Hand-over note after the visit to the show company

They stage parades and indoor shows and build most of their own rigging and props. They want a radio-controlled helium airship in the shape of a standing tiger: mouth open, head turned to its left, tail raised, with a rainbow and a white cloud behind the rump. Two figures a year.

**Flying**
- Indoors, in still air, one pilot. It must climb, sink, turn on the spot and back away from the audience.
- 1.5 m/s forwards, and a 12-minute number even at full power.
- If the radio link fails, it must come down gently by itself.
- Halls lie up to 600 m above sea level, at 15 to 30 °C.

**Size and handling**
- Filled, it must pass a scene dock 9 m long, 3.5 m wide and 6.5 m high.
- No more than 20 m³ of helium a fill.
- 12 kg at most without ballast or gas, so that two riggers can carry it upstairs in one go.
- It travels in a van. The skin has to fold, and nothing rigid may be longer than their 1.3 m flight case.

**Safety**
- Cables and drapes hang close by. Whatever spins needs a guard against contact from the side, and a 40 N push on that guard towards its centre must not bring it onto the moving parts.
- The crew must be able to disarm it without reaching near anything that spins.

**Given**
- Their chargers are for 14.8 V lithium packs, and their transmitters are 2.4 GHz.

**Making and money**
- The maker is an advertising-inflatables workshop. Sheet arrives flat and is joined by hand, and they cannot form it into double curves.
- At two a year there is no budget for moulds or press tools. Aim for a works cost of €20,000 each.

---

**How big must a tiger be to fly?**

Lift comes first. Air weighs 1.204 kg/m³ at 20 °C and helium 0.166, so each cubic metre carries 1.04 kg. In a hall 600 m up and at 30 °C, about a tenth of that is gone.

I settle on a figure 7.9 m long, 3.1 m wide across the turned head and 5.6 m to the tail tip. It holds 16.9 m³ and lifts 17.55 kg at sea level, or 15.8 kg in the worst hall. I estimate 13.7 kg dry, about 10.4 kg of it skin, tapes and baffles. A tiger a tenth smaller would lift 11.5 kg in that hall and weigh about 11.7 kg, so it would stay on the floor. One a tenth larger would need 22.5 m³, over the helium limit. At this skin weight the size is therefore nearly fixed.

A painted outer skin over a separate gas bag would be easier to repair. But the skin is some 62 m², and a second layer at only 100 g/m² adds 6 kg, which puts the figure above its lift. So one skin does both jobs: a light weldable fabric film, 0.3 mm thick. There is no skeleton, because it must fold.

**A tiger from flat sheet**

Flat film takes no double curve. I build each limb as a row of rings between oval seams and match the seams so that every panel unrolls flat. That gives 169 panels, butted, with a 20 mm tape welded along the inside of each seam. Where limbs meet, both are cut back to the common seam, so one filling reaches head, legs and tail.

Pressure is 1.5 mbar, and a relief valve opens at 3 mbar. At a radius of about 1 m the skin then carries 300 Pa × 1 m = 300 N/m. Samples of the taped seam, baffle joints included, have to show that it holds. Gas wants every section round, but a tiger is deeper than it is wide. Twelve baffles tie the skin in at loin, chest, shoulders, hips, ears and rainbow, and all but the small ear baffles are slotted to pass gas. The emptying valve sits on top of the rump, since helium leaves upwards.

**Thrust under the chest**

At 1.5 m/s, with about 7.5 m² of frontal area and a drag coefficient near 1, drag is 0.5 × 1.2 × 1.5² × 7.5 = 10 N. Separate propellers for lift and for travel would need three or four motors, each with its own guard. Two propellers on one tilting cross tube do both, with one servo, and that suits the cost aim. They sit 800 mm apart. Running one forwards and one back turns the figure on the spot.

Each is a 10 × 5 inch three-blade propeller on a bought 3536 outrunner, which I expect to give 11 N at 13 A. The controllers are reversible.

The thrust line crosses the tube's axis, so thrust puts no torque on the tilt. What remains is the weight ahead of the axis: guard rings, lips and propellers come to about 0.15 N·m, say 0.2 with the mounts. A standard 1.7 N·m servo turns only 180°. A 36-tooth wheel on a 24-tooth pinion makes that 270° and leaves 1.7 × 24/36 = 1.1 N·m at stall, of which I count on 0.35 continuously. The extra 45° beyond straight up and straight down lets the propellers brake the figure while still running forwards, where their blades work best. A pin on the tube meets a plywood stop 2° past each end, before the motor leads are strained.

The tube is 6061-T6, 750 mm long, ground to 12.65 mm to slide through 12.7 mm flanged bearings. Full thrust bends it to 11 N × 353 mm / 118 mm³ = 33 MPa at the inner pins. The 40 N push is worse. With 3.3 N of nacelle weight, and across the pin holes, it gives 43.3 × 353 / 79 = 194 MPa, against a yield of about 276. Carbon would save a few tens of grams but dislikes pins bearing in drilled holes.

Each guard is a polycarbonate strip, 1.5 mm thick and 70 mm long, rolled to 147 mm inside radius. That leaves 20 mm outside the blade tips. A flat 9 mm lip round the front edge keeps it round. Three feet hold it, two on the printed motor mount and one on a clip on the tube. The motor runs hot, so it bolts to a vented aluminium plate and touches no nylon. Its turning can would stand bare up to 30 mm behind the ring, so a printed cup covers it, 3.5 mm clear all round. Three tabs hold the cup under the nuts of the motor plate and the mount. Its 4 mm slots let air through; a run at full power has to show that the motor stays cool enough. At every tilt the ring and lip stay about 120 mm from the belly.

**The gondola**

With no moulds, nearly everything rigid that we make is laser-cut, printed in nylon powder, or turned and sawn from stock. Bearings and servo share one box of 4 mm plywood cheeks and 3 mm webs, because the gears need a fixed 30 mm centre distance. The servo shifts 0.6 mm each way to set the mesh. Above the box, a plywood saddle follows the belly and hangs on two 50 × 540 mm hook-and-loop strips, with four safety lines in case they peel. A doubler spreads the load into the skin.

The hull is a 1.4 mm printed shell in two halves. The motor leads leave through small side panels that stay on the cheeks, so once the battery is unplugged the stern slides off without touching the motor wiring. Outside, the leads hang in a slack loop and then run along the tube.

**Battery, wiring and trim**

The 14.8 V, 8 Ah pack rides on its own tray under the belly, farther aft, where it helps to balance the gondola. Its plug is nearly a metre behind the propellers, and pulling it disarms the figure. A 40 A main fuse sits beside it. Each motor has a 25 A fuse, and the 5 V supply has its own 2 A fuse, so radio and tilt outlive a motor fault.

Steel shot fills the gap between weight and lift: 2.6 kg in the saddle and 1.35 kg between the thighs at sea level. The crew weighs the figure off 50 to 200 g heavy, so it sinks when the motors stop.

**Building and servicing it**

Valves and doubler are welded on while their panels lie flat. Rings are then joined limb by limb, and the baffles go in before the body is closed. The gondola is built from the cheeks outwards. The propellers go on near the end, just before the motor leads are joined and tied along the tube. On site the skin is filled on a tether, and then gondola, battery and ballast are hung.

**Check against the brief**

- Scene dock: met, 7.9 × 3.1 × 5.6 m against 9 × 3.5 × 6.5 m.
- Helium: met, 16.9 of 20 m³.
- Worst hall: not shown. 15.8 kg of lift for 13.7 kg counts on 168 g per m² of skin, tapes and baffles included. Solid plastic film 0.3 mm thick weighs about twice that, so a film has to be chosen and weighed first.
- Dry mass: missed, 13.7 kg against 12. The lift covers that estimate, but the riggers carry 1.7 kg more. The film must be at least a sixth lighter (1.7 of 10.4 kg), and lighter still to make up for the guards' grilles; its seams and gas-tightness then have to be tested. The shot grows by what the film loses, so pouches and trim have to be worked out again with it.
- Speed: to be tested; 22 N against an estimated 10 N of drag.
- Twelve minutes: to be tested. 8 Ah / 27 A is nearly 18 minutes, or 14 with a fifth left in the pack. A freshly charged pack draws up to 33 A, and if that lasted it would be empty after 14.
- Climb, sink, turn, back away: provided for, to be flown by one pilot. It cannot turn while the thrust points straight up or down.
- Lost radio: to be tested. The receiver's failsafe stops the motors and the figure sinks, provided it was weighed off heavy.
- Side guard: met. The rings begin 20 mm ahead of the studs and surround the propellers, and the cups cover the motors' turning cans behind them.
- Guard push: to be tested. I estimate 65 N to close the gap at the worst place, and the tube stays below yield except at the edges of its pin holes, where the notch roughly doubles the stress. If the push leaves a bend there, the tube needs a thicker wall. A push from above or below also turns the tube: at the guard's front edge it makes 40 N × 79 mm = 3.2 N·m, against the servo's 1.1. Guard and blades then turn together, but the servo has to give way before the gear teeth do; otherwise the drive needs a slipping clutch. On a motor's cup, 40 N at the rear end pulls at one tab with 40 × 36 / 55 = 26 N and bends it about 1 mm, of the 3.5 mm to the can.
- Disarming: met, the plug is nearly a metre behind the propellers.
- Folding skin and flight case: met, 1,115 of 1,300 mm across the guards.
- Supply and radio: met, 14.8 V and 2.4 GHz.
- Figure and making: met in shape, with open mouth, head to its left, raised tail, rainbow and cloud. Stripes, eyes and the rainbow's colours are not drawn and have to be airbrushed on. Every panel unrolls flat, and no part we make needs a mould or press tool.
- Cost: not costed. Parts and the welding of 169 panels have to be priced against the €20,000 before release. Bought motors and servo, a single tilt axis and parts without moulds serve it.

Some weak spots stay open. The thrust sits far below the centre of lift, so full power should rear the figure by 12 to 20°; either the show company agrees to that, or the throttle needs a limit that still gives 1.5 m/s. In a descent, part of the wash strikes the belly, and the thrust that remains has to be measured. The turned head leaves about 2° of heel; unless the buyer can live with it, some ballast needs a place off the middle plane. The guards are open front and rear, which saves weight and thrust but does not stop a finger from the front or from behind. That last one is a danger to people, and it is still missed: a grille has to close each end. Its form has to be worked out. The servo has 0.35 − 0.2 = 0.15 N·m to spare, so the two front grilles, 80 mm ahead of the axis, may weigh 190 g together. Yet a hand must not press them onto the propeller's stud, 20 mm behind. Thrust and tilt load then have to be measured with all four fitted.

I have not yet put the grilles or the lighter film into the model that follows. The grilles hold up its release; the film has to be settled before the first panel is cut.

design.py (build123d, millimetres) builds the pieces and their assembly, and ends with product, the parts list, where each made piece names the folder of its shop programs. Its other words: bodies: what moves as one, the first standing still; joins: how the copies of a body hold; joints: a tree, each at 0 in the pose drawn; couples: gears, screws, belts and cables; cables: drawn only; order: each copy with the way it comes from, and how far; show: about six seconds of the product at work; in_place: wound, tied or threaded where it sits; carries: the load of its use; yearly: how many are made in a year; spec: the ratings, loads, sizes and flows of such a product; drives: what moves each axis; balances: it walks, flies, swims or balances. Part 1 of 3:

FILE: design.py
"""Flying tiger: a radio-controlled helium figure with two tilting propellers under its chest."""

import functools
import math

from build123d import *


# x runs aft, y to the animal's right; the soles are at z = 0.

# ---------------------------------------------------------------- Envelope
# Flat film takes no double curve, so each limb is a row of ring panels, each of which unrolls flat.
FILM = 0.3
SEAM_STEP = 5  # degrees between the match marks round a seam
SEAM_TAPE = 20  # the panels butt, and a bought tape of the same film, so wide, is welded along the inside of every seam
SEAM_SLIT = 0.01  # degrees that a ring stops short of closing, at each end

# A row is one ring seam: centre x, y, z; half width; half depth; pitch; turn to the left; fullness (0.5 an ellipse, less is squarer).
TRUNK = [
    (3870, 0, 3050, 190, 420, 0, 0),
    (3770, 0, 3050, 400, 680, 0, 0),
    (3520, 0, 3030, 600, 870, 0, 0),
    (3100, 0, 2990, 720, 950, 0, 0),
    (2620, 0, 2930, 750, 960, 0, 0),
    (2150, 0, 2850, 780, 980, 0, 0),
    (1650, 0, 2730, 800, 1010, 0, 0),
    (1160, 0, 2600, 790, 1000, 0, 0),
    (460, 0, 2520, 760, 990, 0, 0),
    (150, 0, 2590, 750, 990, 0, 0),
    (-200, 0, 2760, 720, 950, 11, 5),
    (-520, -100, 3030, 660, 810, 18, 20),
    (-800, -340, 3290, 580, 660, 16, 45),
]
HEAD_AT = Pos(-1150, -880, 3600) * Rot(0, 0, 74)
HEAD = [
    (230, 0, -20, 530, 580, 8, 0),
    (110, 0, -20, 630, 675, 8, 0),
    (-80, 0, -25, 650, 720, 8, 0),
    (-240, 0, -10, 575, 690, 8, 0),
    (-360, 0, 35, 495, 595, 8, 0),
    (-480, 0, 90, 445, 455, 8, 0, 0.42),
    (-630, 0, 45, 370, 385, 8, 0, 0.4),
    (-750, 0, -45, 280, 295, 8, 0, 0.36),
    (-980, 0, -100, 245, 225, 8, 0, 0.34),
    (-1070, 0, -100, 190, 165, 8, 0, 0.36),
    (-1115, 0, -85, 100, 75, 8, 0),
]
JAW = [
    (-130, 0, -370, 230, 175, -38, 0, 0.38),
    (-620, 0, -745, 155, 110, -38, 0, 0.38),
    (-720, 0, -800, 120, 75, -38, 0, 0.38),
    (-765, 0, -820, 65, 38, -38, 0),
]
EAR = [(-220, 0, 0, 180, 75, 0, 0), (100, 0, 0, 185, 80, 0, 0), (180, 0, 0, 135, 62, 0, 0), (220, 0, 0, 60, 32, 0, 0)]
EAR_AT = {s: HEAD_AT * Pos(-10, s * 440, 490) * Rot(-s * 42, 0, 0) * Rot(0, -90, 0) * Rot(-s * 25, 0, 0) for s in (-1, 1)}
FORE_TRACK, HIND_TRACK = 830, 850  # middle plane to paw
FORE_PAW = [
    (-60, 0, 0, 150, 190, -90, 0),
    (-60, 0, 70, 235, 280, -90, 0),
    (-60, 0, 190, 265, 315, -90, 0),
    (-30, 0, 300, 235, 280, -90, 0),
    (90, 0, 370, 170, 180, -90, 0),
]
FORE_LEG = [  # the right leg; the left one is its mirror image
    (FORE_PAW[-1][0], FORE_TRACK, *FORE_PAW[-1][2:]),
    (160, 730, 900, 220, 230, -90, 0),
    (160, 640, 1400, 290, 300, -90, 0),
    (90, 540, 1850, 370, 395, -90, 0),
    (30, 460, 2300, 420, 490, -90, 0),
    (10, 410, 2650, 425, 520, -90, 0),
    (0, 350, 2950, 400, 480, -90, 0),
    (0, 250, 3220, 310, 380, -90, 0),
]
HIND_PAW = [
    (2740, 0, 0, 170, 230, -90, 0),
    (2740, 0, 70, 265, 335, -90, 0),
    (2740, 0, 200, 300, 380, -90, 0),
    (2780, 0, 320, 265, 335, -90, 0),
    (2930, 0, 390, 200, 235, -90, 0),
]
HIND_LEG = [
    (HIND_PAW[-1][0], HIND_TRACK, *HIND_PAW[-1][2:]),
    (3190, 740, 780, 210, 245, -90, 0),
    (3270, 690, 970, 240, 290, -90, 0),
    (3200, 650, 1200, 235, 255, -90, 0),
    (3150, 610, 1550, 285, 335, -90, 0),
    (3140, 540, 2000, 390, 475, -90, 0),
    (3160, 510, 2450, 465, 605, -90, 0),
    (3160, 500, 2900, 490, 655, -90, 0),
    (3170, 450, 3300, 450, 600, -90, 0),
    (3190, 350, 3610, 340, 460, -90, 0),
    (3170, 170, 3790, 160, 250, -90, 0),
]
TAIL = [
    (3500, 0, 3300, 240, 240, -45, 0),
    (4010, 0, 3790, 190, 190, -45, 0),
    (4470, 0, 4190, 160, 160, -50, 0),
    (4690, 0, 4560, 145, 145, -72, 0),
    (4745, 0, 4960, 132, 132, -96, 0),
    (4630, 0, 5290, 112, 112, -120, 0),
    (4450, 0, 5500, 92, 92, -131, 0),
    (4400, 0, 5555, 50, 50, -131, 0),
]
RAINBOW = [(3500, 0, 2790, 150, 470, 0, 0, 0.3), (4300, 0, 2700, 190, 470, 0, 0, 0.3), (5120, 0, 2740, 150, 430, 0, 0, 0.3)]
CLOUD_AT = Pos(5200, 0, 2860)
DOME = [(0, 0, 0, 350, 350, 0, 0), (140, 0, 0, 315, 315, 0, 0), (245, 0, 0, 230, 230, 0, 0), (295, 0, 0, 110, 110, 0, 0)]
LOBE = [(-560, 0, 0, 280, 280, 0, 0), DOME[0]]
LOBES = [(-124, -4, 660), (-66, 14, 630), (-9, -13, 640), (45, 14, 630), (101, -9, 690)]  # pitch, turn, distance of the dome from the cloud's centre
LOBE_AT = [CLOUD_AT * Rot(0, pitch, 0) * Rot(0, 0, turn) * Pos(reach, 0, 0) for pitch, turn, reach in LOBES]
CORE_HALF, CORE_WAIST = 440, 540  # the cloud's core, a barrel across the figure with a dome at each end
CORE = [(-CORE_HALF, *DOME[0][1:]), (0, 0, 0, CORE_WAIST, CORE_WAIST, 0, 0), (CORE_HALF, *DOME[0][1:])]
CORE_AT = CLOUD_AT * Pos(-60, 0, 0) * Rot(0, 0, 90)
DOME_AT = [*LOBE_AT, *(CORE_AT * Rot(0, 0, turn) * Pos(CORE_HALF, 0, 0) for turn in (0, 180))]

# Panels: name -> limb, seam that it starts at, span in degrees (None: a flat end), finish. Stripes, eyes and the rainbow's colours are airbrushed and left off.
ORANGE, WHITE, RED, PINK, GREEN = "#dc6e2c paint", "#f2f0ee paint", "#c42c48 paint", "#d8868a paint", "#3c8446 paint"
RING, HALVES = (0, 360), {"left": (0, 180), "right": (180, 360)}
UNDER, OVER = (-90, 90), (90, 270)  # where the legs part a ring of the trunk in two
KEEL = 50  # a whole ring of the trunk is longer than the film: two flanks and a keel panel, which keeps seams away from valves and mounts
PALATE, TONGUE = 35, 60  # half angles of the mouth's linings
INSEAM = {"left": (270, 630), "right": (90, 450)}  # a leg's rings close on its inner side
TRUNK_PARTED, TRUNK_WHOLE, TRUNK_SHOULDER = (1, 2, 3, 9), (4, 5, 6, 7, 10, 11, 12), 8
TRUNK_KEELS = {**{k: KEEL for k in TRUNK_WHOLE}, TRUNK_SHOULDER: KEEL + 5}
HEAD_RUFF, HEAD_MOUTH, HEAD_MUZZLE = range(4), range(4, 9), 9
TAIL_TIP = 4
PANELS = {
    "Rump end": ("trunk", 0, None, WHITE),
    **{f"Rump {side}": ("trunk", 0, span, ORANGE) for side, span in HALVES.items()},
    **{f"Keel {k}": ("trunk", k, UNDER, WHITE) for k in TRUNK_PARTED},
    **{f"Back {k}": ("trunk", k, OVER, ORANGE) for k in TRUNK_PARTED},
    **{f"Keel {k}": ("trunk", k, (-a, a), WHITE) for k, a in TRUNK_KEELS.items()},
    **{f"Flank {k} left": ("trunk", k, (a, 180), ORANGE) for k, a in TRUNK_KEELS.items()},
    **{f"Flank {k} right": ("trunk", k, (180, 360 - a), ORANGE) for k, a in TRUNK_KEELS.items()},
    **{f"Ruff {k + 1} {side}": ("head", k, span, WHITE) for k in HEAD_RUFF for side, span in HALVES.items()},
    **{f"Face {k - 3}": ("head", k, (PALATE, 360 - PALATE), ORANGE) for k in HEAD_MOUTH},
    **{f"Palate {k - 3}": ("head", k, (-PALATE, PALATE), RED) for k in HEAD_MOUTH},
    "Muzzle": ("head", HEAD_MUZZLE, RING, ORANGE),
    "Nose": ("head", len(HEAD) - 1, None, PINK),
    "Jaw 1": ("jaw", 0, (TONGUE - 180, 180 - TONGUE), WHITE),
    "Tongue": ("jaw", 0, (180 - TONGUE, 180 + TONGUE), RED),
    **{f"Jaw {k + 1}": ("jaw", k, RING, WHITE) for k in (1, 2)},
    "Jaw end": ("jaw", len(JAW) - 1, None, WHITE),
    **{f"Ear root {side}": (f"{side} ear", 0, RING, ORANGE) for side in INSEAM},
    **{f"Ear {k}": ("ear", k, RING, ORANGE) for k in (1, 2)},
    "Ear end": ("ear", len(EAR) - 1, None, ORANGE),
    **{f"Fore leg {k + 1} {side}": (f"{side} fore leg", k, span, ORANGE) for side, span in INSEAM.items() for k in range(len(FORE_LEG) - 1)},
    **{f"Hind leg {k + 1} {side}": (f"{side} hind leg", k, span, ORANGE) for side, span in INSEAM.items() for k in range(len(HIND_LEG) - 1)},
    **{f"Fore paw {k + 1}": ("fore paw", k, RING, WHITE) for k in range(len(FORE_PAW) - 1)},
    "Fore sole": ("fore paw", 0, None, WHITE),
    **{f"Hind paw {k + 1}": ("hind paw", k, RING, WHITE) for k in range(len(HIND_PAW) - 1)},
    "Hind sole": ("hind paw", 0, None, WHITE),
    **{f"Tail {k + 1}": ("tail", k, RING, ORANGE if k < TAIL_TIP else WHITE) for k in range(len(TAIL) - 1)},
    "Tail end": ("tail", len(TAIL) - 1, None, WHITE),
    **{f"Rainbow {k + 1} {side}": ("rainbow", k, span, GREEN) for k in range(len(RAINBOW) - 1) for side, span in HALVES.items()},
    **{f"Cloud core {side}": ("core", k, RING, WHITE) for k, side in enumerate(INSEAM)},
    **{f"Cloud lobe {k + 1}": (f"lobe {k + 1}", 0, RING, WHITE) for k in range(len(LOBES))},
    **{f"Cloud dome {k + 1}": ("dome", k, RING, WHITE) for k in range(len(DOME) - 1)},
    "Cloud dome end": ("dome", len(DOME) - 1, None, WHITE),
}

# Gas makes every free section round, so baffles of slotted film tie the skin where it must stay flat or drawn in
# Name -> limb, plane (the baffle spans its y, from skin to skin), width, number of slots, their width
HIP_AT = [Pos(3200, s * 240, 2930) * Rot(90 - s * 9, 0, 0) for s in (-1, 1)]
RAINBOW_TIERS = range(2460, 3001, 180)
BAFFLES = {
    "Loin baffle": ("trunk", Pos(2130, 0, 2840) * Rot(0, -11, 0), 900, 3, 150),
    "Chest baffle": ("trunk", Pos(1060, 0, 2610) * Rot(0, -10, 0), 1050, 3, 180),
    "Hip baffle": ("trunk", HIP_AT[0], 600, 2, 90),
    **{f"Shoulder baffle {side}": ("trunk", Pos(160, s * 430, 2380) * Rot(90 - s * 16, 0, 0), 420, 1, 130) for side, s in (("left", -1), ("right", 1))},
    **{f"Rainbow baffle {k}": ("rainbow", Pos(4270, 0, z), 720, 4, 90) for k, z in enumerate(RAINBOW_TIERS, 1)},
    "Ear baffle": ("ear", Pos(90, 0, 0) * Rot(90, 0, 0), 160, 0, 0),
}

# Fittings on the film. A place is: limb, ring, angle from the underside, share of the way along the ring.
BELLY_RADIUS = 604  # of the keel's curve across the figure
GONDOLA_PLACE, BATTERY_PLACE = ("trunk", 7, 0, 0.5), ("trunk", 5, 0, 0.4)
DOUBLER_LENGTH, DOUBLER_ANGLE = 640, 15
VALVES = {"Fill": (("trunk", 4, 0, 0.8), 26, 70), "Relief": (("trunk", 4, 0, 0.35), 46, 90), "Emptying": (("trunk", 3, 180, 0.8), 64, 120)}  # place, neck, flange
VALVE_WALL, VALVE_RISE, VALVE_DIP, CAP_WALL, CAP_VENT_D = 3, 12, 8, 2, 10
PATCH_D, PATCH_THICK, EYE_D, EYE_WIRE = 70, 1, 30, 3  # the eye passes the belly lead's XT90 plug
LINE_PATCHES = [("trunk", 7, angle, along) for angle in (20, 340) for along in (0.07, 0.88)]
LEAD_PATCHES = [("trunk", 6, 0, along) for along in (0.85, 0.3)]
TETHER_PATCHES = [("trunk", 12, 0, 0.25), ("trunk", 3, 0, 0.5)]
BALLAST_PATCHES = [("trunk", 2, angle, 0.8) for angle in (5, 355)]  # between the thighs, under the hip baffles
PATCHES = [*LINE_PATCHES, *LEAD_PATCHES, *TETHER_PATCHES, *BALLAST_PATCHES]
TAPE_WIDTH, TAPE_THICK, TAPE_LONG, TAPE_SHORT = 50, 4, 540, 110
FANGS = {"Upper": (48, 115, [("head", 7, angle, 0.85) for angle in (20, 340)]), "Lower": (36, 85, [("jaw", 1, angle, 0.5) for angle in (160, 200)])}  # root, length, places
FANG_TIP, FANG_SINK = 8, 0.1

# ---------------------------------------------------------------- Gondola: x aft, z up, origin in the middle of the cross tube
DROP = 205  # keel to cross tube
PLY, SLOT_PLAY, TAB = 3, 0.3, 24
DECK_Z, SADDLE_LENGTH, SADDLE_HALF, SADDLE_TOP = 100, 560, 99.5, 207
RAIL_ANGLE = 7
RIB_X = (-(SADDLE_LENGTH - PLY) / 2, -58, 58, (SADDLE_LENGTH - PLY) / 2)
RIB_TAB_Y, RIB_TAB_Z, RIB_TOP, DECK_TAB_X = 75, 155, 199, (-220, -120, 0, 120, 220)
LINE_HOLE_D, LINE_HOLE_X, LINE_HOLE_Z = 4, 250, 185  # for the safety lines
DECK_HOLE_D, POUCH_DOOR = 44, (120, 72)  # air outlet in the deck, doorway in the front rib
HATCH, HATCH_SCREW_Y, HATCH_Z = (170, 78), 74, 143
T_NUT, THUMB_HEAD, THUMB_LENGTH = (4.2, 5, 12, 0.8), (12, 2.5), 8  # M3 tee nut: barrel, its length, flange, its thickness; DIN 653 M3
EDGE_TAPE = (480, 35, 0.3)  # keeps the saddle's upper edges from chafing the film
CHEEK, CHEEK_Y, CHEEK_HALF, CHEEK_FOOT, CHEEK_CORNER, CHEEK_TAB_X = 4, 37, 52, -42, 14, 26
WEB_FOOT, WEB_TAB_Z, WEB_WINDOW, WEB_WINDOW_Z = -24, (0, 68), (56, 30), 66
HULL_WALL, FLANGE_WIDTH, FLANGE_THICK, HULL_GAP = 1.4, 3.5, 3, 0.2
WATERLINES = [(-64, 26, 75, 58), (-58, 42, 130, 92), (-43, 58, 195, 124), (-13, 68, 245, 150), (25, 70, 267, 164), (63, 70, 275, 171), (DECK_Z, 70, 278, 175)]  # z, half beam, bow, stern
BOSS_X, BOSS_Z, PAD_Z, BOSS_D, POCKET_D, BOSS_FLOOR = 30, 70, -30, 10, 6.6, 3
HULL_TUBE_HOLE, PHASE_HOLES = 15, [(66, -13), (66, 8), (53, 23)]  # x and z of each side's three grommets
GROMMET_D, GROMMET_BORE, GROMMET_GROOVE, GROMMET_LIP = 11, 3.2, (7, 1.5), 1.5
LEAD_PANEL, LEAD_PANEL_Z = (76, 54), 5
PANEL_FOOT, PANEL_FOOT_X, PANEL_SCREW_Z, PEG_Z, PEG_D = (14, 68), 40, 43, -10, 4
PLUG_NOTCH = (37, 25)
VENT, VENT_PITCH, VENT_X = (24, 3), 8, 30  # cooling slots in the bottom
BILGE_VENT, BILGE_VENTS = (16, 4), [(50, -52), (96, -45)]
PILOT_SMALL, CLEAR_SMALL, CLEAR_M3, COARSE_M3 = 1.7, 2.6, 3.2, 3.6

TUBE_STOCK, TUBE_WALL, TUBE_D, TUBE_HALF = 12.7, 1.3, 12.65, 375
BEARING_BORE, BEARING_D, BEARING_WIDTH, BEARING_FLANGE, BEARING_LIP, BEARING_RINGS = 12.7, 19.05, 3.97, 20.9, 0.8, (14.8, 15.0)  # flanged inch bearing FR1212ZZ
BLOCK_D, BLOCK_FLANGE_D, BLOCK_FLANGE, BLOCK_SCREW_X, PRESS = 23, 38, 3, 15.5, 0.08  # the bearing's seat is reamed under by PRESS
HUB_BORE, HUB_BOSS_D, HUB_BOSS, HUB_D, HUB_LENGTH, END_PLAY, EDGE = 12.7, 14.6, 0.6, 20, 8.5, 0.4, 0.4
HUB_Y = CHEEK_Y + CHEEK + BEARING_LIP + END_PLAY
PIN_D, PIN_AT, FINGER_LENGTH, SPRING_PIN = 3, 5, 32, (3.05, 1.85, 0.2)  # ISO 8752 as fitted: outside, bore, slot
MODULE, PINION_TEETH, WHEEL_TEETH, BACKLASH, PINION_FACE, WHEEL_FACE, WHEEL_BORE = 1, 24, 36, 0.1, 10.5, 9, 7
SERVO_Z = MODULE * (PINION_TEETH + WHEEL_TEETH) / 2
TILT_RANGE = 90 * WHEEL_TEETH / PINION_TEETH
STOP_RADII, STOP_THICK, OVERRUN = (12, 30), 9, 2  # the stop lies OVERRUN degrees beyond each end of the tilt
DOWEL_RADIUS, DOWEL_ANGLE, DOWEL_LENGTH, GLUE_GAP = 22, 162, 12, 0.1
SERVO_CASE, SERVO_OFFSET, SERVO_NOSE, SERVO_EARS, SERVO_EAR_THICK, SERVO_HOLES, SERVO_HOLE_D = (40, 20, 37), 10, 7.5, 54, 2.5, (48, 10), 4.3  # standard servo
MESH_SET = 0.6  # the servo shifts so far each way to set the gears' mesh
NUT_BAR, NUT_BAR_END = (6.35, 5), 4  # section, and length beyond each hole
SPLINE_D, SPLINE_TOP, HORN_D, HORN_HUB_D, HORN_FACE, HORN_THICK, HORN_PCD = 5.9, 12, 20, 9, 15, 3, 14  # 25-tooth spline and its disc horn

NACELLE_Y = 400
RING_RADIUS, RING_WALL, RING_LENGTH, RING_SLIT = 147, 1.5, 70, 0.1
RING_LIP, RING_SCREW_AT = 9, (22, 36)  # the lip round its front edge; the screws from its rear edge
SPIDER_X, SPIDER_THICK, SPIDER_BORE, SPIDER_BLEND = -9, 5.5, 39, 70
PLATE_THICK, PLATE_D, PLATE_BORE, PLATE_ARM, PLATE_VENT_D, PLATE_VENT_PCD = 1.9, 42, 8, 14, 6, 24
CAN_GAP, CAN_WALL, CAN_TAB, CAN_SLOT, CAN_LEADS = 3.5, 2, (8, 3), (4, 18), (14, 6)  # the cup over the motor's can: clearance, wall, tabs, air slots, windows for the leads
ARM_ANGLES, ARM_ROOT, ARM_TIP, FOOT_THICK, FOOT_WIDTH, FOOT_LENGTH = (60, 300), 32, 8, 9, 12, 42
CLIP_ANGLE, CLIP_LENGTH, CLIP_SCREW = 180, 12, 139
SOCKET_SIZE, SOCKET_FROM, SOCKET_TO, SOCKET_BORE, SOCKET_SCREW = 19, 21, 56, 13, 38
MOTOR_D, MOTOR_BASE, MOTOR_LENGTH, STATOR_D, MOTOR_CROSS, MOTOR_TAPPED, MOTOR_SHAFT_D, MOTOR_SHAFT_OUT = 35, 10, 36, 28, (25, 19), 7, 4, 23  # 3536 outrunner, M3 on a 19 x 25 cross
ADAPTER_FROM, ADAPTER_SEAT, ADAPTER_D, STUD_D, STUD_LENGTH = 11, 25, 14, 5, 19  # from the motor's face
SHAFT_FLAT, GRUB_Z, GRUB_LENGTH = 1.5, 7, 5
PROP_RADIUS, PROP_PITCH, PROP_HUB_D, PROP_HUB = 127, 127, 18, 10
BLADE = [(6, 9, 5), (22, 15, 3.6), (48, 24, 2.8), (80, 23, 2.2), (110, 16, 1.5), (PROP_RADIUS, 5, 0.8)]  # radius, chord, thickness
TIE_Y, TIE_WIDTH, TIE_THICK, TIE_BULGE = (215, 320), 3, 1, 3.5
BULLET_D, BULLET_PIN, BULLET_HALF, BULLET_Y, BULLET_ANGLE = 5, 3.5, 12, 281, 40  # 3.5 mm bullet connectors in their sleeves

BOARD_X, BOARD, BOARD_THICK, BOARD_TAPER, STANDOFF, STANDOFF_FLATS = 108, (80, 76), 1.2, (14, 10), 25, 5.5
BOARD_HOLES = [(-35, -16), (-35, 33), (21, -33), (21, 33)]
INLET_AT, OUTLETS_AT, SIGNAL_AT = (28, 0), [(-19, -8), (-19, -24)], (-34, 17)
FUSES_AT, FUSE_PEG = [(6, y) for _, y in OUTLETS_AT], 2.4  # the middles of the ATO fuse holders, and the holes for their pegs
XT90_SOCKET, XT90_PLUG, XT60_SOCKET, XT60_PLUG, XH_SOCKET, BALANCE_SOCKET, XH_PLUG = (10.6, 21.2, 21), 30, (8.2, 15.6, 16), 12, (5.8, 10, 7), (5.8, 15, 7), 2  # Amass XT90 and XT60, JST XH
INLET_HOLE_D, INLET_PITCH, XT60_PIN, XT60_PITCH = 4.4, 14, 4.5, 7.2
HOLDER_WIDTH, HOLDER_WALL, HOLDER_LIFT, HOLDER_TILT, HOLDER_SCREW, HOLDER_X = 36, 2, 8.5, 20, (10, 14.5), 158
WOOD_SCREW, WOOD_PILOT = (3, 12, 6), 2.3  # shank, length, head
ESC, ESC_GAP = (10, 25, 48), 2
RECEIVER, RECEIVER_X = (46, 26, 14), -125
BATTERY, STRAP_AT, BAND_WIDTH, BAND_THICK = (165, 60, 42), 68, 20, 1.5
TRAY, TRAY_X, TRAY_EYE, PACK_SOCKET_X, BALANCE_X = (450, 68), 100, (315, -22), 220, -120  # from the pack's middle; the pack's leads have room to bow as the plug is pulled
MAIN_FUSE, MAIN_FUSE_AT = (56, 22, 16), (290, 12)
POUCH, POUCH_WALL, POUCH_X, POUCH_TAB, POUCH_EYE_D = (180, 110, 32), 0.6, -152, (20, 16, 2), 8
FORE_POUCH = (*POUCH[:2], 50)  # steel shot packs at 4.6 g/cm3, and 2.6 kg fill two thirds of it
SHACKLE_BEND, SHACKLE_STRAIGHT, SHACKLE_CORD = 7, 20, 3
BATTERY_WIRE, MOTOR_WIRE, SIGNAL_WIRE, LINE_D = 5.4, 3, 1.3, 1.5  # 10, 16 and 22 AWG in silicone; braided cord
WASHER_M3, WASHER_M5 = (7, 3.2, 0.5), (10, 5.3, 1)  # ISO 7089

# Sizes that follow from those above
BOTH = (-1, 1)
BASE, TOP = (Align.CENTER, Align.CENTER, Align.MIN), (Align.CENTER, Align.CENTER, Align.MAX)
BAR_PITCH = {"Servo bar": SERVO_HOLES[1], "Hull bar": 2 * BOSS_X}
SERVO_SCREWS = [(a * SERVO_HOLES[0] / 2 - SERVO_OFFSET, SERVO_Z + b * SERVO_HOLES[1] / 2) for a in BOTH for b in BOTH]
DOWEL_HOLES = [((s * DOWEL_RADIUS * math.sin(math.radians(DOWEL_ANGLE)), DOWEL_RADIUS * math.cos(math.radians(DOWEL_ANGLE))), PIN_D + GLUE_GAP) for s in BOTH]
CHEEK_WINDOW = {"left": (SERVO_CASE[0] + 0.4, SERVO_CASE[1] + 2 * MESH_SET), "right": (SERVO_EARS + 4, SERVO_CASE[1] + 2)}
BLOCK_SCREWS = [(s * BLOCK_SCREW_X, 0) for s in BOTH]
SHARED_HOLES = [*[(at, CLEAR_M3) for at in (*BLOCK_SCREWS, *[(end * BOSS_X, BOSS_Z) for end in BOTH])], ((PANEL_FOOT_X, PANEL_SCREW_Z), T_NUT[0] + GLUE_GAP), ((PANEL_FOOT_X, PEG_Z), PEG_D + SLOT_PLAY)]
CHEEK_HOLES = {"left": SHARED_HOLES + [(at, CLEAR_M3) for at in SERVO_SCREWS], "right": SHARED_HOLES + DOWEL_HOLES}
TUBE_HOLES = [(s * y, d, turn) for y, d, turn in ((HUB_Y + PIN_AT, PIN_D, 0), (NACELLE_Y - CLIP_SCREW, CLEAR_M3, 0), (NACELLE_Y - SOCKET_SCREW, CLEAR_M3, 90)) for s in BOTH]
SPIDER_AT = Plane.YZ.offset(SPIDER_X).location
MOTOR_AT = SPIDER_AT * Pos(0, 0, -SPIDER_THICK)
MOTOR_HOLES = [*[(s * MOTOR_CROSS[0] / 2, 0) for s in BOTH], *[(0, s * MOTOR_CROSS[1] / 2) for s in BOTH]]
RING_AT = SPIDER_AT * Pos(0, 0, -RING_LENGTH)
FOOT_ANGLES = (*ARM_ANGLES, CLIP_ANGLE)
PLATE_SCREWS = [Rot(0, 0, angle) * Pos(SOCKET_SCREW, 0) for angle in FOOT_ANGLES]
RING_SCREWS = {angle: [SPIDER_AT * Rot(0, 0, angle) * Pos(RING_RADIUS + RING_WALL, 0, -at) * Rot(0, 90, 0) for at in RING_SCREW_AT] for angle in FOOT_ANGLES}
INLET_PINS = [(INLET_AT[0], INLET_AT[1] + s * INLET_PITCH / 2) for s in BOTH]
OUTLET_PINS = [(x + s * XT60_PITCH / 2, y) for x, y in OUTLETS_AT for s in BOTH]
ESC_X = CHEEK_HALF + ESC[0] / 2
DECK_HOLES = [(BOARD_X + x, -y) for x, y in BOARD_HOLES]
HATCH_SCREWS = [(s * HATCH_SCREW_Y, HATCH_Z) for s in BOTH]
HOLDER_SEAT = Pos(0, 0, HOLDER_LIFT) * Rot(0, 90 - HOLDER_TILT, 0)
HOLDER_SCREWS = [Pos(HOLDER_SCREW[0], s * HOLDER_SCREW[1], -PLY) * Rot(180, 0, 0) for s in BOTH]
DECK_HOLDER, TRAY_HOLDER = Pos(HOLDER_X, 0, 0) * Rot(180, 0, 0), Pos(PACK_SOCKET_X, 0, PLY) * Rot(0, 0, 180)


# ---------------------------------------------------------------- Envelope: surfaces and panels
def ring_seams(rows, at=Location(), side=1):
    """Each row as its plane, half width, half depth and fullness."""
    rows = [(*row, 0.5)[:8] for row in rows]
    return [(Plane(at * Pos(x, side * y, z) * Rot(0, 0, turn) * Rot(0, pitch, 0) * Plane.YZ.location), *sizes, full) for x, y, z, *sizes, pitch, turn, full in rows]


SIDES = {"left": -1, "right": 1}
LIMBS = {
    "trunk": ring_seams(TRUNK) + ring_seams(HEAD[:1], HEAD_AT),
    "head": ring_seams(HEAD, HEAD_AT),
    "jaw": ring_seams(JAW, HEAD_AT),
    "ear": ring_seams(EAR),
    "fore paw": ring_seams(FORE_PAW),
    "hind paw": ring_seams(HIND_PAW),
    "tail": ring_seams(TAIL),
    "rainbow": ring_seams(RAINBOW),
    "core": ring_seams(CORE, CORE_AT),
    "dome": ring_seams(DOME),
    **{f"{name} ear": ring_seams(EAR[:2], EAR_AT[side]) for name, side in SIDES.items()},
    **{f"{name} fore leg": ring_seams(FORE_LEG, side=side) for name, side in SIDES.items()},
    **{f"{name} hind leg": ring_seams(HIND_LEG, side=side) for name, side in SIDES.items()},
    **{f"lobe {k + 1}": ring_seams(LOBE, at) for k, at in enumerate(LOBE_AT)},
}
CLOUD_LIMBS = ["rainbow", "core", *(f"lobe {k + 1}" for k in range(len(LOBES)))]
# Limbs that run into each other are cut back to their common seam, so that the gas passes from one to the other.
MEETING = [
    *({"trunk", limb} for limb in ("tail", "rainbow", "left fore leg", "right fore leg", "left hind leg", "right hind leg")),
    *({"head", limb} for limb in ("jaw", "left ear", "right ear")),
    set(CLOUD_LIMBS),
]


def rim(seam, normal):
    """Where a plane with that normal touches the seam."""
    plane, wide, deep, full = seam
    across, up, u, v = normal.dot(plane.x_dir), normal.dot(plane.y_dir), 0, 0
    for a, b in ((wide * full, deep * (1 - full)), (wide * (1 - full), deep * full)):
        reach = math.hypot(a * across, b * up)
        u, v = u + a * a * across / reach, v + b * b * up / reach
    return plane.origin + plane.x_dir * u + plane.y_dir * v


@functools.cache
def match_marks(limb, degrees):
    """One point on each seam, at that angle from the underside toward the left. Neighbours share a tangent plane, which is why the panels unroll."""
    seams, angle = LIMBS[limb], math.radians(degrees)
    normal = -seams[0][0].y_dir * math.cos(angle) - seams[0][0].x_dir * math.sin(angle)
    marks = [rim(seams[0], normal)]
    for (plane, *_), ahead in zip(seams, seams[1:]):
        outward = normal = (normal - plane.z_dir * normal.dot(plane.z_dir)).normalized()
        for _ in range(0 if plane.z_dir == ahead[0].z_dir else 4):
            step = rim(ahead, normal) - marks[-1]
            normal = outward - plane.z_dir * (step.dot(outward) / step.dot(plane.z_dir))
        marks.append(rim(ahead, normal))
    return marks


def seam_edge(limb, k, span=None):
    """Seam k of a limb, all round or between two angles."""
    if span is None:
        return Edge.make_spline([match_marks(limb, a)[k] for a in range(0, 360, SEAM_STEP)], periodic=True, parameters=list(range(0, 361, SEAM_STEP)))
    angles = list(range(span[0], span[1] + 1, SEAM_STEP))
    if span[1] - span[0] == 360:
        angles = [span[0] + SEAM_SLIT, *angles[1:-1], span[1] - SEAM_SLIT]
    return Edge.make_spline([match_marks(limb, a % 360)[k] for a in angles], parameters=angles)


@functools.cache
def gas_room(limb):
    seams = [seam_edge(limb, k) for k in range(len(LIMBS[limb]))]
    rings = [Face.make_surface_from_curves(a, b) for a, b in zip(seams, seams[1:])]
    return Solid(Shell([Face(Wire(seams[0])), *rings, Face(Wire(seams[-1]))]))


@functools.cache
def skin_faces(limb, k, span):
    """What stays outside of the ring from seam k to the next, lowest part first. Without a span: the flat end at seam k."""
    faces = [Face.make_surface_from_curves(seam_edge(limb, k, span), seam_edge(limb, k + 1, span)) if span else Face(Wire(seam_edge(limb, k)))]
    middle = sum((seam[0].origin for seam in (LIMBS[limb][k:k + 2] if span else LIMBS[limb])), Vector()) / (2 if span else len(LIMBS[limb]))
    if faces[0].normal_at().dot(faces[0].position_at(0.5, 0.5) - middle) < 0:
        faces = [-faces[0]]
    for room in (gas_room(other) for group in MEETING if limb in group for other in sorted(group - {limb})):
        faces = [part for face in faces for part in (face - room).faces()]
    return sorted(faces, key=lambda face: face.center(CenterOf.MASS).Z)


def on_skin(limb, k, degrees, along):
    """A place on the film: z points out of it, x along the limb."""
    before, here, after = (a + (b - a) * along for a, b in (match_marks(limb, (degrees + step) % 360)[k:k + 2] for step in (-0.5, 0, 0.5)))
    a, b = match_marks(limb, degrees % 360)[k:k + 2]
    normal = (after - before).cross(b - a).normalized()
    outward = normal if normal.dot(here - LIMBS[limb][k][0].origin) > 0 else -normal
    return Plane(here, x_dir=b - a, z_dir=outward).location


def panel_at(limb, k, degrees, _):
    """The panel that a fitting stands on."""
    return next(f"{name}-1" for name, (of, ring, span, _) in PANELS.items() if (of, ring) == (limb, k) and span and (degrees - span[0]) % 360 < span[1] - span[0])


def make_panel(name):
    """A panel of the envelope as it lies when filled. The tapes that are welded over its butt seams are left off."""
    limb, k, span, _ = PANELS[name]
    face = skin_faces(limb, k, span)[0]
    for place, neck, _ in VALVES.values():
        if panel_at(*place) == f"{name}-1":
            face = (face - on_skin(*place) * Cylinder(neck / 2 + 0.5, 4 * VALVE_DIP)).face()
    with BuildPart() as panel:
        add(Solid.thicken(face, -FILM).to_splines(tolerance=2e-5).fix())
    return panel.part


def make_baffle(name):
    """Flat in its own plane, each end trimmed to the inside of the skin. A seam tape on either face welds it there; these are left off."""
    limb, at, width, slots, slot_width = BAFFLES[name]
    room = at.inverse() * gas_room(limb)
    ends = room.find_intersection_points(Axis.Y)
    low, high = sorted(point.Y for point, _ in ends)
    with BuildPart() as baffle:
        with BuildSketch():
            with Locations((0, (low + high) / 2)):
                strip = Rectangle(width, 2 * (high - low)).face()
                if slots:
                    with GridLocations(width / slots, 0, slots, 1):
                        SlotOverall(high - low - width / slots, slot_width, rotation=90, mode=Mode.SUBTRACT)
            for _, outward in ends:
                add((strip & Pos(outward * -FILM) * room).face(), mode=Mode.INTERSECT)
        extrude(amount=FILM / 2, both=True)
    return baffle.part


def make_doubler():
    """A second layer of film that spreads the gondola's weight."""
    limb, k, *_ = GONDOLA_PLACE
    face = (skin_faces(limb, k, (-DOUBLER_ANGLE, DOUBLER_ANGLE))[0] & on_skin(*GONDOLA_PLACE) * Box(DOUBLER_LENGTH, BELLY_RADIUS, BELLY_RADIUS)).face()
    with BuildPart() as doubler:
        thicken(face, FILM)
    return doubler.part


def make_fang(root, length):
    with BuildPart() as fang:
        with BuildSketch(Plane.XZ):
            with BuildLine():
                Polyline((FANG_TIP / 2, length), (0, length), (0, 0), (root / 2, 0))
                RadiusArc((root / 2, 0), (FANG_TIP / 2, length), -4 * length)
            make_face()
        revolve(axis=Axis.Z)
    return fang.part


def belly(lift=0):
    """The keel's curve under a fitting."""
    return Pos(0, 0, -BELLY_RADIUS) * Solid.make_cylinder(BELLY_RADIUS + lift, 2 * TAPE_LONG, Plane.YZ.offset(-TAPE_LONG))


def make_tape(length):
    """Hook and loop halves, mated and drawn as one."""
    with BuildPart() as tape:
        with Locations((0, 0, TAPE_THICK)):
            Box(length, TAPE_WIDTH, 2 * TAPE_THICK, align=TOP)
        add(belly(), mode=Mode.SUBTRACT)
    return tape.part


def make_load_patch():
    with BuildPart() as patch:
        Cylinder(PATCH_D / 2, EYE_D)
        add(belly(PATCH_THICK), mode=Mode.INTERSECT)
        with Locations((0, 0, EYE_D / 4)):
            Torus(EYE_D / 2, EYE_WIRE / 2, rotation=(0, 90, 0))
        add(belly(), mode=Mode.SUBTRACT)
    return patch.part


def make_valve(neck, flange, poppet):
    """The fill and the relief valve have a sprung poppet, drawn shut and without its spring."""
    with BuildPart() as valve:
        Cylinder(flange / 2, VALVE_RISE)
        add(belly(PATCH_THICK), mode=Mode.INTERSECT)
        add(belly(), mode=Mode.SUBTRACT)
        with Locations((0, 0, -VALVE_DIP)):
            Cylinder(neck / 2, VALVE_DIP + VALVE_RISE, align=BASE)
        Hole(neck / 2 - VALVE_WALL)
        if poppet:
            Cylinder(neck / 2 - VALVE_WALL, CAP_WALL)
    return valve.part


def make_valve_cap(neck, vented):
    with BuildPart() as cap:
        with Locations((0, 0, VALVE_RISE + CAP_WALL)):
            Cylinder(neck / 2 + CAP_WALL, VALVE_RISE - CAP_WALL, align=TOP)
        Cylinder(neck / 2, VALVE_RISE, align=BASE, mode=Mode.SUBTRACT)
        if vented:
            with PolarLocations(neck / 4, 5):
                Hole(CAP_VENT_D / 2)
    return cap.part


def hanging_point(place):
    """The middle of a load patch's wire at the lowest point of its eye."""
    eye = Plane(on_skin(*place) * Pos(0, 0, EYE_D / 4))
    return eye.origin + (eye.x_dir * eye.x_dir.Z - Vector(0, 0, 1)).normalized() * EYE_D / 2


def make_pouch(sizes=POUCH):
    """It hangs by two eyelet tabs at its -x end, with the zip on top between them. Drawn empty: it takes the sealed sachets of steel shot that the day's lift asks for."""
    length, width, thick = sizes
    eyes = [(-length / 2 - POUCH_TAB[0] / 2, hanging_point(place).Y) for place in BALLAST_PATCHES]
    with BuildPart() as pouch:
        add(make_case(sizes, thick / 3))
        with BuildSketch(Plane.XY.offset(thick / 2)):
            with Locations(*[(-length / 2, y) for _, y in eyes]):
                RectangleRounded(2 * POUCH_TAB[0], POUCH_TAB[1], POUCH_EYE_D / 2)
            with Locations(*eyes):
                Circle(POUCH_EYE_D / 2, mode=Mode.SUBTRACT)
        extrude(amount=POUCH_TAB[2] / 2, both=True)
        with Locations((0, 0, POUCH_WALL)):
            add(make_case([size - 2 * POUCH_WALL for size in sizes], thick / 3 - POUCH_WALL), mode=Mode.SUBTRACT)
        with Locations((-length / 2, 0, thick / 2)):
            Box(4 * POUCH_WALL, width - 2 * POUCH_TAB[0], POUCH_WALL, mode=Mode.SUBTRACT)
    return pouch.part


def make_shackle():
    """A loop of cord that hangs from its origin. The knot and noose that close it are left off."""
    with BuildPart() as shackle:
        with BuildSketch(Plane.XZ, mode=Mode.PRIVATE) as loop:
            with Locations((0, -SHACKLE_BEND - SHACKLE_STRAIGHT / 2)):
                SlotCenterToCenter(SHACKLE_STRAIGHT, 2 * SHACKLE_BEND, rotation=90)
        with BuildSketch(Plane.XY.offset(-SHACKLE_BEND)):
            with Locations((SHACKLE_BEND, 0)):
                Circle(SHACKLE_CORD / 2)
        sweep(path=loop.sketch.wire())
    return shackle.part


# ---------------------------------------------------------------- Saddle and chassis: plywood, tabbed and glued
def make_deck():
    with BuildPart() as deck:
        with BuildSketch():
            Rectangle(SADDLE_LENGTH, 2 * SADDLE_HALF)
            with Locations(*[(x, 0) for x in DECK_TAB_X]):
                Rectangle(TAB, 2 * (SADDLE_HALF + PLY))
            with Locations(*[(x, s * RIB_TAB_Y) for x in RIB_X for s in BOTH], *[(s * (CHEEK_HALF - PLY / 2), 0) for s in BOTH]):
                Rectangle(PLY + SLOT_PLAY, TAB + SLOT_PLAY, mode=Mode.SUBTRACT)
            with GridLocations(2 * CHEEK_TAB_X, 2 * CHEEK_Y + CHEEK, 2, 2):
                Rectangle(TAB + SLOT_PLAY, CHEEK + SLOT_PLAY, mode=Mode.SUBTRACT)
            Circle(DECK_HOLE_D / 2, mode=Mode.SUBTRACT)
            with Locations(*DECK_HOLES):
                Circle(CLEAR_M3 / 2, mode=Mode.SUBTRACT)
        extrude(amount=PLY)
        with Locations(*[DECK_HOLDER * at for at in HOLDER_SCREWS]):
            CounterSinkHole(CLEAR_M3 / 2, WOOD_SCREW[2] / 2, counter_sink_angle=90)
    return deck.part


def make_saddle_side():
    """Sketch x is the gondola's x, sketch y its z."""
    with BuildPart() as side:
        with BuildSketch():
            with Locations((0, DECK_Z)):
                Rectangle(SADDLE_LENGTH, SADDLE_TOP - DECK_Z, align=(Align.CENTER, Align.MIN))
            with Locations(*[(x, DECK_Z + (PLY - SLOT_PLAY) / 2) for x in DECK_TAB_X]):
                Rectangle(TAB + SLOT_PLAY, PLY + SLOT_PLAY, mode=Mode.SUBTRACT)
            with Locations(*[(x, RIB_TAB_Z) for x in RIB_X]):
                Rectangle(PLY + SLOT_PLAY, TAB + SLOT_PLAY, mode=Mode.SUBTRACT)
            with Locations(*[(s * LINE_HOLE_X, LINE_HOLE_Z) for s in BOTH]):
                Circle(LINE_HOLE_D / 2, mode=Mode.SUBTRACT)
        extrude(amount=PLY)
    return side.part


def make_saddle_rib(door=False):
    """Sketch x is the gondola's y, sketch y its z. The rails lie on its sloping shoulders; the ballast goes in by the front one's doorway."""
    with BuildPart() as rib:
        with BuildSketch():
            with Locations((0, DECK_Z + PLY)):
                Rectangle(2 * SADDLE_HALF, SADDLE_TOP - DECK_Z - PLY, align=(Align.CENTER, Align.MIN))
            with Locations((0, RIB_TOP)):
                Rectangle(2 * TAPE_WIDTH, TAB, align=(Align.CENTER, Align.MIN), mode=Mode.SUBTRACT)
            shoulders = [Pos(0, DROP + BELLY_RADIUS) * Rot(0, 0, s * RAIL_ANGLE) * Pos(0, -BELLY_RADIUS - FILM - TAPE_THICK - PLY) for s in BOTH]
            with Locations(*shoulders):
                Rectangle(TAPE_WIDTH + 2 * PLY, TAB, align=(Align.CENTER, Align.MIN), mode=Mode.SUBTRACT)
                Rectangle(TAB, 2 * (PLY - SLOT_PLAY))
            with Locations(*[(s * RIB_TAB_Y, DECK_Z + PLY) for s in BOTH]):
                Rectangle(TAB, 2 * PLY)
            with Locations((0, RIB_TAB_Z)):
                Rectangle(2 * (SADDLE_HALF + PLY), TAB)
            if door:
                with Locations((0, DECK_Z + PLY)):
                    RectangleRounded(POUCH_DOOR[0], 2 * POUCH_DOOR[1], TAB / 2, mode=Mode.SUBTRACT)
                with Locations(*HATCH_SCREWS):
                    Circle((T_NUT[0] + GLUE_GAP) / 2, mode=Mode.SUBTRACT)
        extrude(amount=PLY)
    return rib.part


def make_hatch():
    """Shuts the ballast in. It hangs on the barrels of the front rib's tee nuts, under two thumb screws."""
    with BuildPart() as hatch:
        with BuildSketch():
            with Locations((0, HATCH_Z)):
                RectangleRounded(*HATCH, TAB / 2)
            with Locations(*HATCH_SCREWS):
                Circle(T_NUT[0] / 2 + SLOT_PLAY, mode=Mode.SUBTRACT)
        extrude(amount=PLY)
    return hatch.part


def make_rail():
    with BuildPart() as rail:
        with BuildSketch():
            Rectangle(SADDLE_LENGTH, TAPE_WIDTH)
            with Locations(*[(x, 0) for x in RIB_X]):
                Rectangle(PLY + SLOT_PLAY, TAB + SLOT_PLAY, mode=Mode.SUBTRACT)
        extrude(amount=PLY)
    return rail.part


def cheek_blank(window):
    """What the laser cuts of a cheek, with a window of that size at the servo. Sketch x is the gondola's x, sketch y its z."""
    with BuildSketch() as blank:
        with Locations((0, CHEEK_FOOT)):
            Rectangle(2 * CHEEK_HALF, DECK_Z - CHEEK_FOOT, align=(Align.CENTER, Align.MIN))
        fillet(blank.vertices().group_by(Axis.Y)[0], CHEEK_CORNER)
        with Locations(*[(s * CHEEK_TAB_X, DECK_Z) for s in BOTH]):
            Rectangle(TAB, 2 * PLY)
        with Locations(*[(s * (CHEEK_HALF - PLY / 2), z) for s in BOTH for z in WEB_TAB_Z]):
            Rectangle(PLY + SLOT_PLAY, TAB + SLOT_PLAY, mode=Mode.SUBTRACT)
        with Locations((-SERVO_OFFSET, SERVO_Z)):
            Rectangle(*window, mode=Mode.SUBTRACT)
        Circle((BLOCK_D + SLOT_PLAY) / 2, mode=Mode.SUBTRACT)
    return blank.sketch


def make_cheek(side):
    """The left one carries the servo; the right one has the stop, and a window for servo and screwdriver."""
    with BuildPart() as cheek:
        extrude(cheek_blank(CHEEK_WINDOW[side]), CHEEK)
        for (x, z), d in CHEEK_HOLES[side]:
            with Locations((x, z, CHEEK)):
                Hole(d / 2)
    return cheek.part


def make_stop():
    """Glued and dowelled to the right cheek. The finger pin meets one of its flanks before the motor leads are strained."""
    inner, outer = STOP_RADII
    with BuildPart() as stop:
        with BuildSketch():
            Circle(outer)
            Circle(inner, mode=Mode.SUBTRACT)
            with Locations(*[Rot(0, 0, -s * (TILT_RANGE + OVERRUN)) * Pos(s * (PIN_D / 2 - 2 * outer), 0) for s in BOTH]):
                Rectangle(4 * outer, 4 * outer, mode=Mode.SUBTRACT)
        extrude(amount=STOP_THICK)
        for (x, z), d in DOWEL_HOLES:
            with Locations((x, z, STOP_THICK)):
                Hole(d / 2)
    return stop.part


def make_web():
    """Sketch x is the gondola's y, sketch y its z."""
    with BuildPart() as web:
        with BuildSketch():
            with Locations((0, WEB_FOOT)):
                Rectangle(2 * CHEEK_Y, DECK_Z - WEB_FOOT, align=(Align.CENTER, Align.MIN))
            with Locations(*[(0, z) for z in WEB_TAB_Z]):
                Rectangle(2 * (CHEEK_Y + CHEEK), TAB)
            with Locations((0, DECK_Z)):
                Rectangle(TAB, 2 * PLY)
            with Locations((0, WEB_WINDOW_Z)):
                RectangleRounded(*WEB_WINDOW, WEB_WINDOW[1] / 3, mode=Mode.SUBTRACT)
        extrude(amount=PLY)
    return web.part


def make_tray():
    with BuildPart() as tray:
        with BuildSketch():
            with Locations((TRAY_X, 0)):
                RectangleRounded(*TRAY, 2 * PLY)
            with Locations(TRAY_EYE):
                Circle(LINE_HOLE_D / 2, mode=Mode.SUBTRACT)
            with GridLocations(2 * STRAP_AT, TRAY[1], 2, 2):
                Rectangle(BAND_WIDTH + 1, TRAY[1] - BATTERY[1], mode=Mode.SUBTRACT)
        extrude(amount=PLY)
        with Locations(*[TRAY_HOLDER * at for at in HOLDER_SCREWS]):
            CounterSinkHole(CLEAR_M3 / 2, WOOD_SCREW[2] / 2, counter_sink_angle=90)
    return tray.part


# ---------------------------------------------------------------- Hull
@functools.cache
def hull_form(wall=0):
    """A boat's form, less a wall, which is doubled toward the narrow ends."""
    with BuildPart(mode=Mode.PRIVATE) as form:
        for k, (z, beam, bow, stern) in enumerate(WATERLINES):
            (z0, beam0, *_), (z1, beam1, *_) = WATERLINES[max(k - 1, 0)], WATERLINES[min(k + 1, len(WATERLINES) - 1)]
            lean = math.atan2(beam1 - beam0, z1 - z0)
            inset = wall * math.cos(lean)
            with BuildSketch(Plane.XY.offset(z + wall * (math.sin(lean) if k else 1))):
                with BuildLine():
                    for length, start in ((stern, -90), (bow, 90)):
                        add(Edge.make_ellipse(length - 2 * inset, beam - inset, start_angle=start, end_angle=start + 180))
                make_face()
        loft()
    return form.part


def both_sides(x, y, *heights):
    """Places left and right, each with its z pointing outward."""
    return [Pos(x, s * y, z) * Rot(-s * 90, 0, 0) for s in BOTH for z in heights]


@functools.cache
def grommet_places(s):
    """In the middle of the hull's wall on that side, each with its z pointing outward."""
    hits = [max(hull_form(HULL_WALL / 2).find_intersection_points(Axis((x, 0, z), (0, 1, 0))), key=lambda hit: s * hit[0].Y) for x, z in PHASE_HOLES]
    return [Plane(point, z_dir=outward).location for point, outward in hits]


def make_hull(end):
    """Bow and stern close round the cross tube. Two screws, reached from outside, hold each to the cheeks, and two pads steady it. The stern slides aft off the lead panels and the socket holder."""
    outside, room, within_flange = (hull_form(wall) for wall in (0, HULL_WALL, HULL_WALL + FLANGE_WIDTH))
    with BuildPart() as fittings:
        with BuildSketch(Plane.YZ):
            Rectangle(2 * SADDLE_HALF, 2 * SADDLE_TOP)
        extrude(amount=FLANGE_THICK, both=True)
        add(within_flange, mode=Mode.SUBTRACT)
        with Locations(*both_sides(end * BOSS_X, CHEEK_Y + CHEEK, BOSS_Z, PAD_Z)):
            Cylinder(BOSS_D / 2, CHEEK_Y, align=BASE)
    with BuildPart() as hull:
        add(outside)
        add(room - fittings.part, mode=Mode.SUBTRACT)
        split(bisect_by=Plane.YZ.offset(end * HULL_GAP / 2), keep=Keep.TOP if end > 0 else Keep.BOTTOM)
        Cylinder(HULL_TUBE_HOLE / 2, 2 * SADDLE_HALF, rotation=(90, 0, 0), mode=Mode.SUBTRACT)
        with Locations(*both_sides(end * BOSS_X, CHEEK_Y + CHEEK + BOSS_FLOOR, BOSS_Z)):
            Cylinder(POCKET_D / 2, CHEEK_Y, align=BASE, mode=Mode.SUBTRACT)
            Hole(COARSE_M3 / 2, BOSS_FLOOR)
        with BuildSketch(Plane.XY.offset(CHEEK_FOOT)):
            with Locations(*[(end * VENT_X, k * VENT_PITCH) for k in (-1, 0, 1)]):
                SlotOverall(*VENT)
        extrude(amount=CHEEK_FOOT, mode=Mode.SUBTRACT)
        if end > 0:
            with BuildSketch(Plane.XZ):
                with Locations((0, LEAD_PANEL_Z)):
                    RectangleRounded(2 * (LEAD_PANEL[0] + SLOT_PLAY), LEAD_PANEL[1] + 2 * SLOT_PLAY, GROMMET_D / 2 + SLOT_PLAY)
                with Locations(*BILGE_VENTS):
                    SlotOverall(*BILGE_VENT)
            extrude(amount=SADDLE_HALF, both=True, mode=Mode.SUBTRACT)
            with Locations((WATERLINES[-1][3], 0, DECK_Z)):
                Box(PLUG_NOTCH[0], PLUG_NOTCH[0], PLUG_NOTCH[1], align=TOP, mode=Mode.SUBTRACT)
    return hull.part


def make_lead_panel(s):
    """The part of the hull's side that the phase leads pass. It stays on the cheek, by a peg and a screw, when the stern comes off."""
    (length, height), face = LEAD_PANEL, CHEEK_Y + CHEEK
    outside, room = hull_form(0), hull_form(HULL_WALL)
    with BuildPart() as rib:
        with Locations((PANEL_FOOT_X, face, LEAD_PANEL_Z)):
            Box(FLANGE_THICK, CHEEK_Y, height - 2 * PEG_D, align=(Align.CENTER, Align.MIN, Align.CENTER))
    with BuildPart() as panel:
        with BuildSketch(Plane.XZ):
            with Locations((0, LEAD_PANEL_Z)):
                RectangleRounded(2 * length, height, GROMMET_D / 2)
            split(bisect_by=Plane.YZ.offset(HULL_GAP / 2))
            Circle(HULL_TUBE_HOLE / 2, mode=Mode.SUBTRACT)
        extrude(amount=SADDLE_HALF, dir=(0, 1, 0))
        add(outside, mode=Mode.INTERSECT)
        add(room - rib.part, mode=Mode.SUBTRACT)
        with BuildSketch(Plane.XZ.offset(-face)):
            with Locations((PANEL_FOOT_X, LEAD_PANEL_Z - height / 2 + PEG_D)):
                RectangleRounded(*PANEL_FOOT, PEG_D, align=(Align.CENTER, Align.MIN))
        extrude(amount=BOSS_FLOOR, dir=(0, 1, 0))
        with Locations(Pos(PANEL_FOOT_X, face, PEG_Z) * Rot(90, 0, 0)):
            Cylinder(PEG_D / 2, CHEEK - EDGE, align=BASE)
        chamfer(panel.edges().sort_by(Axis.Y)[0], EDGE)
        with Locations(Pos(PANEL_FOOT_X, face, PANEL_SCREW_Z) * Rot(90, 0, 0)):
            CounterBoreHole(CLEAR_M3 / 2, (T_NUT[0] + SLOT_PLAY) / 2, T_NUT[1] - CHEEK + SLOT_PLAY, BOSS_FLOOR)
        with Locations(*grommet_places(1)):
            Cylinder(GROMMET_GROOVE[0] / 2, 4 * HULL_WALL, mode=Mode.SUBTRACT)
        if s < 0:
            mirror(about=Plane.XZ, mode=Mode.REPLACE)
    return panel.part


def make_grommet():
    with BuildPart() as grommet:
        Cylinder(GROMMET_D / 2, GROMMET_GROOVE[1] + 2 * GROMMET_LIP)
        fillet(grommet.edges().filter_by(GeomType.CIRCLE), 1)
        Cylinder(GROMMET_D / 2, GROMMET_GROOVE[1], mode=Mode.SUBTRACT)
        Cylinder(GROMMET_GROOVE[0] / 2, GROMMET_GROOVE[1])
        Hole(GROMMET_BORE / 2)
    return grommet.part

# ---------------------------------------------------------------- Tilt axis
def make_cross_tube():
    with BuildPart() as tube:
        with BuildSketch(Plane.XZ):
            Circle(TUBE_D / 2)
            Circle(TUBE_STOCK / 2 - TUBE_WALL, mode=Mode.SUBTRACT)
        extrude(amount=TUBE_HALF, both=True)
        for y, d, turn in TUBE_HOLES:
            with Locations(Pos(0, y, 0) * Rot(0, turn, 0)):
                Hole(d / 2)
    return tube.part


def gear_outline(teeth):
    """Involute teeth of 20 degrees, the first one on +x."""
    pitch, pressure = MODULE * teeth / 2, math.radians(20)
    base, tip, root = pitch * math.cos(pressure), pitch + MODULE, pitch - 1.25 * MODULE
    involute = lambda angle: math.tan(angle) - angle
    half = lambda r: (math.pi * MODULE / 2 - BACKLASH) / (2 * pitch) + involute(pressure) - involute(math.acos(min(base / r, 1)))
    radii = [max(base, root) + (tip - max(base, root)) * k / 4 for k in range(5)]
    flank = lambda s: [(r * math.cos(half(r)), s * r * math.sin(half(r))) for r in radii]
    with BuildSketch() as tooth:
        with BuildLine():
            Spline(flank(1))
            Spline(flank(-1))
            RadiusArc(flank(1)[-1], flank(-1)[-1], tip)
            Polyline(flank(1)[0], (0, 0), flank(-1)[0])
        make_face()
    with BuildSketch() as outline:
        Circle(root)
        with PolarLocations(0, teeth):
            add(tooth.sketch)
    return outline.sketch


def make_hub(teeth=0):
    """The stop collar, or with teeth the pinion. Its boss, at z = 0, bears on a bearing's inner ring only."""
    with BuildPart() as hub:
        Cylinder(HUB_BOSS_D / 2, HUB_BOSS, align=BASE)
        with Locations((0, 0, HUB_BOSS)):
            Cylinder(HUB_D / 2, HUB_LENGTH, align=BASE)
        if teeth:
            extrude(Plane.XY.offset(HUB_BOSS + HUB_LENGTH) * gear_outline(teeth), PINION_FACE)
        Hole(HUB_BORE / 2)
        Cone(HUB_BORE / 2 + EDGE, HUB_BORE / 2, EDGE, align=BASE, mode=Mode.SUBTRACT)
        with Locations(Pos(0, 0, PIN_AT) * Rot(90, 0, 0)):
            Hole(PIN_D / 2)
    return hub.part


def make_wheel():
    with BuildPart() as wheel:
        extrude(gear_outline(WHEEL_TEETH), WHEEL_FACE)
        Hole(WHEEL_BORE / 2)
        with PolarLocations(HORN_PCD / 2, 4):
            Hole(CLEAR_M3 / 2)
    return wheel.part


def make_bearing_block():
    """Its spigot goes through the cheek from inside; the bearing's flange stops on the spigot's face."""
    with BuildPart() as block:
        Cylinder(BLOCK_FLANGE_D / 2, BLOCK_FLANGE, align=BASE)
        Cylinder(BLOCK_D / 2, BLOCK_FLANGE + CHEEK, align=BASE)
        with Locations((0, 0, BLOCK_FLANGE + CHEEK)):
            CounterSinkHole((BEARING_D - PRESS) / 2, (BEARING_D - PRESS) / 2 + EDGE, counter_sink_angle=90)
        with Locations(*BLOCK_SCREWS):
            Hole(CLEAR_M3 / 2)
    return block.part


def make_bearing_ring(outer):
    """The flange stands on z = 0."""
    with BuildPart() as ring:
        with Locations((0, 0, BEARING_LIP)):
            Cylinder((BEARING_D if outer else BEARING_RINGS[0]) / 2, BEARING_WIDTH, align=TOP)
        if outer:
            Cylinder(BEARING_FLANGE / 2, BEARING_LIP, align=BASE)
        Hole((BEARING_RINGS[1] if outer else BEARING_BORE) / 2)
    return ring.part


def make_servo_case():
    """The shaft is the z axis; the ears bear on z = 0."""
    with BuildPart() as case:
        with Locations((-SERVO_OFFSET, 0, SERVO_NOSE)):
            Box(*SERVO_CASE, align=TOP)
        fillet(case.edges().filter_by(Axis.Z), 1)
        with Locations((-SERVO_OFFSET, 0, 0)):
            Box(SERVO_EARS, SERVO_CASE[1] - 2, SERVO_EAR_THICK, align=TOP)
            with GridLocations(*SERVO_HOLES, 2, 2):
                Hole(SERVO_HOLE_D / 2)
        Cylinder(SPLINE_D / 2 + 0.05, SERVO_NOSE, align=BASE, mode=Mode.SUBTRACT)
    return case.part


def make_nut_bar(pitch):
    """Takes two screws where no spanner has room."""
    with BuildPart() as bar:
        Box(NUT_BAR[0], pitch + 2 * NUT_BAR_END, NUT_BAR[1], align=BASE)
        with GridLocations(0, pitch, 1, 2):
            Hole(1.5)
    return bar.part


def make_servo_output():
    """The spline that drives the horn is drawn plain."""
    with BuildPart() as output:
        Cylinder(SPLINE_D / 2, SPLINE_TOP, align=BASE)
        with Locations((0, 0, SPLINE_TOP)):
            Hole(1.5, 6)
    return output.part


def make_horn():
    with BuildPart() as horn:
        with Locations((0, 0, HORN_FACE)):
            Cylinder(HORN_D / 2, HORN_THICK, align=TOP)
            Cylinder(HORN_HUB_D / 2, HORN_FACE - SERVO_NOSE - 1, align=TOP)
        Cylinder(SPLINE_D / 2, SPLINE_TOP, align=BASE, mode=Mode.SUBTRACT)
        Hole(CLEAR_M3 / 2)
        with PolarLocations(HORN_PCD / 2, 4):
            Hole(1.5)
    return horn.part


# ---------------------------------------------------------------- Nacelle: x along the motor, -y toward the gondola
def ring_feet(*angles):
    with BuildSketch() as feet:
        for angle in angles:
            Rectangle(RING_RADIUS + 1, FOOT_WIDTH, align=(Align.MIN, Align.CENTER), rotation=angle)
        Circle(RING_RADIUS - RING_SLIT / 2, mode=Mode.INTERSECT)
        Circle(RING_RADIUS - FOOT_THICK, mode=Mode.SUBTRACT)
    return Plane.YZ.offset(SPIDER_X) * feet.sketch


def socket_section(inboard):
    with BuildSketch() as section:
        with Locations((SOCKET_SIZE / 2, 0)):
            Rectangle(SOCKET_SIZE / 2 - SPIDER_X + SPIDER_THICK, SOCKET_SIZE, align=(Align.MAX, Align.CENTER))
        fillet(section.vertices().group_by(Axis.X)[-1], SOCKET_SIZE / 4)
    return Plane.XZ.offset(inboard) * section.sketch


def make_ring_clip():
    """Holds the ring where the cross tube passes it; a cross screw keeps it from sliding."""
    with BuildPart() as clip:
        extrude(ring_feet(CLIP_ANGLE), FOOT_LENGTH, dir=(-1, 0, 0))
        extrude(socket_section(RING_RADIUS - RING_WALL), CLIP_LENGTH, dir=(0, 1, 0))
        with Locations(Plane.XZ.offset(RING_RADIUS - RING_WALL)):
            CounterSinkHole(SOCKET_BORE / 2, SOCKET_BORE / 2 + 2 * EDGE, CLIP_LENGTH, 90)
        with Locations((0, -CLIP_SCREW, 0)):
            Cylinder(COARSE_M3 / 2, SOCKET_SIZE, mode=Mode.SUBTRACT)
        with Locations(*RING_SCREWS[CLIP_ANGLE]):
            Hole(PILOT_SMALL / 2, FOOT_THICK + RING_WALL + 1)
    return clip.part
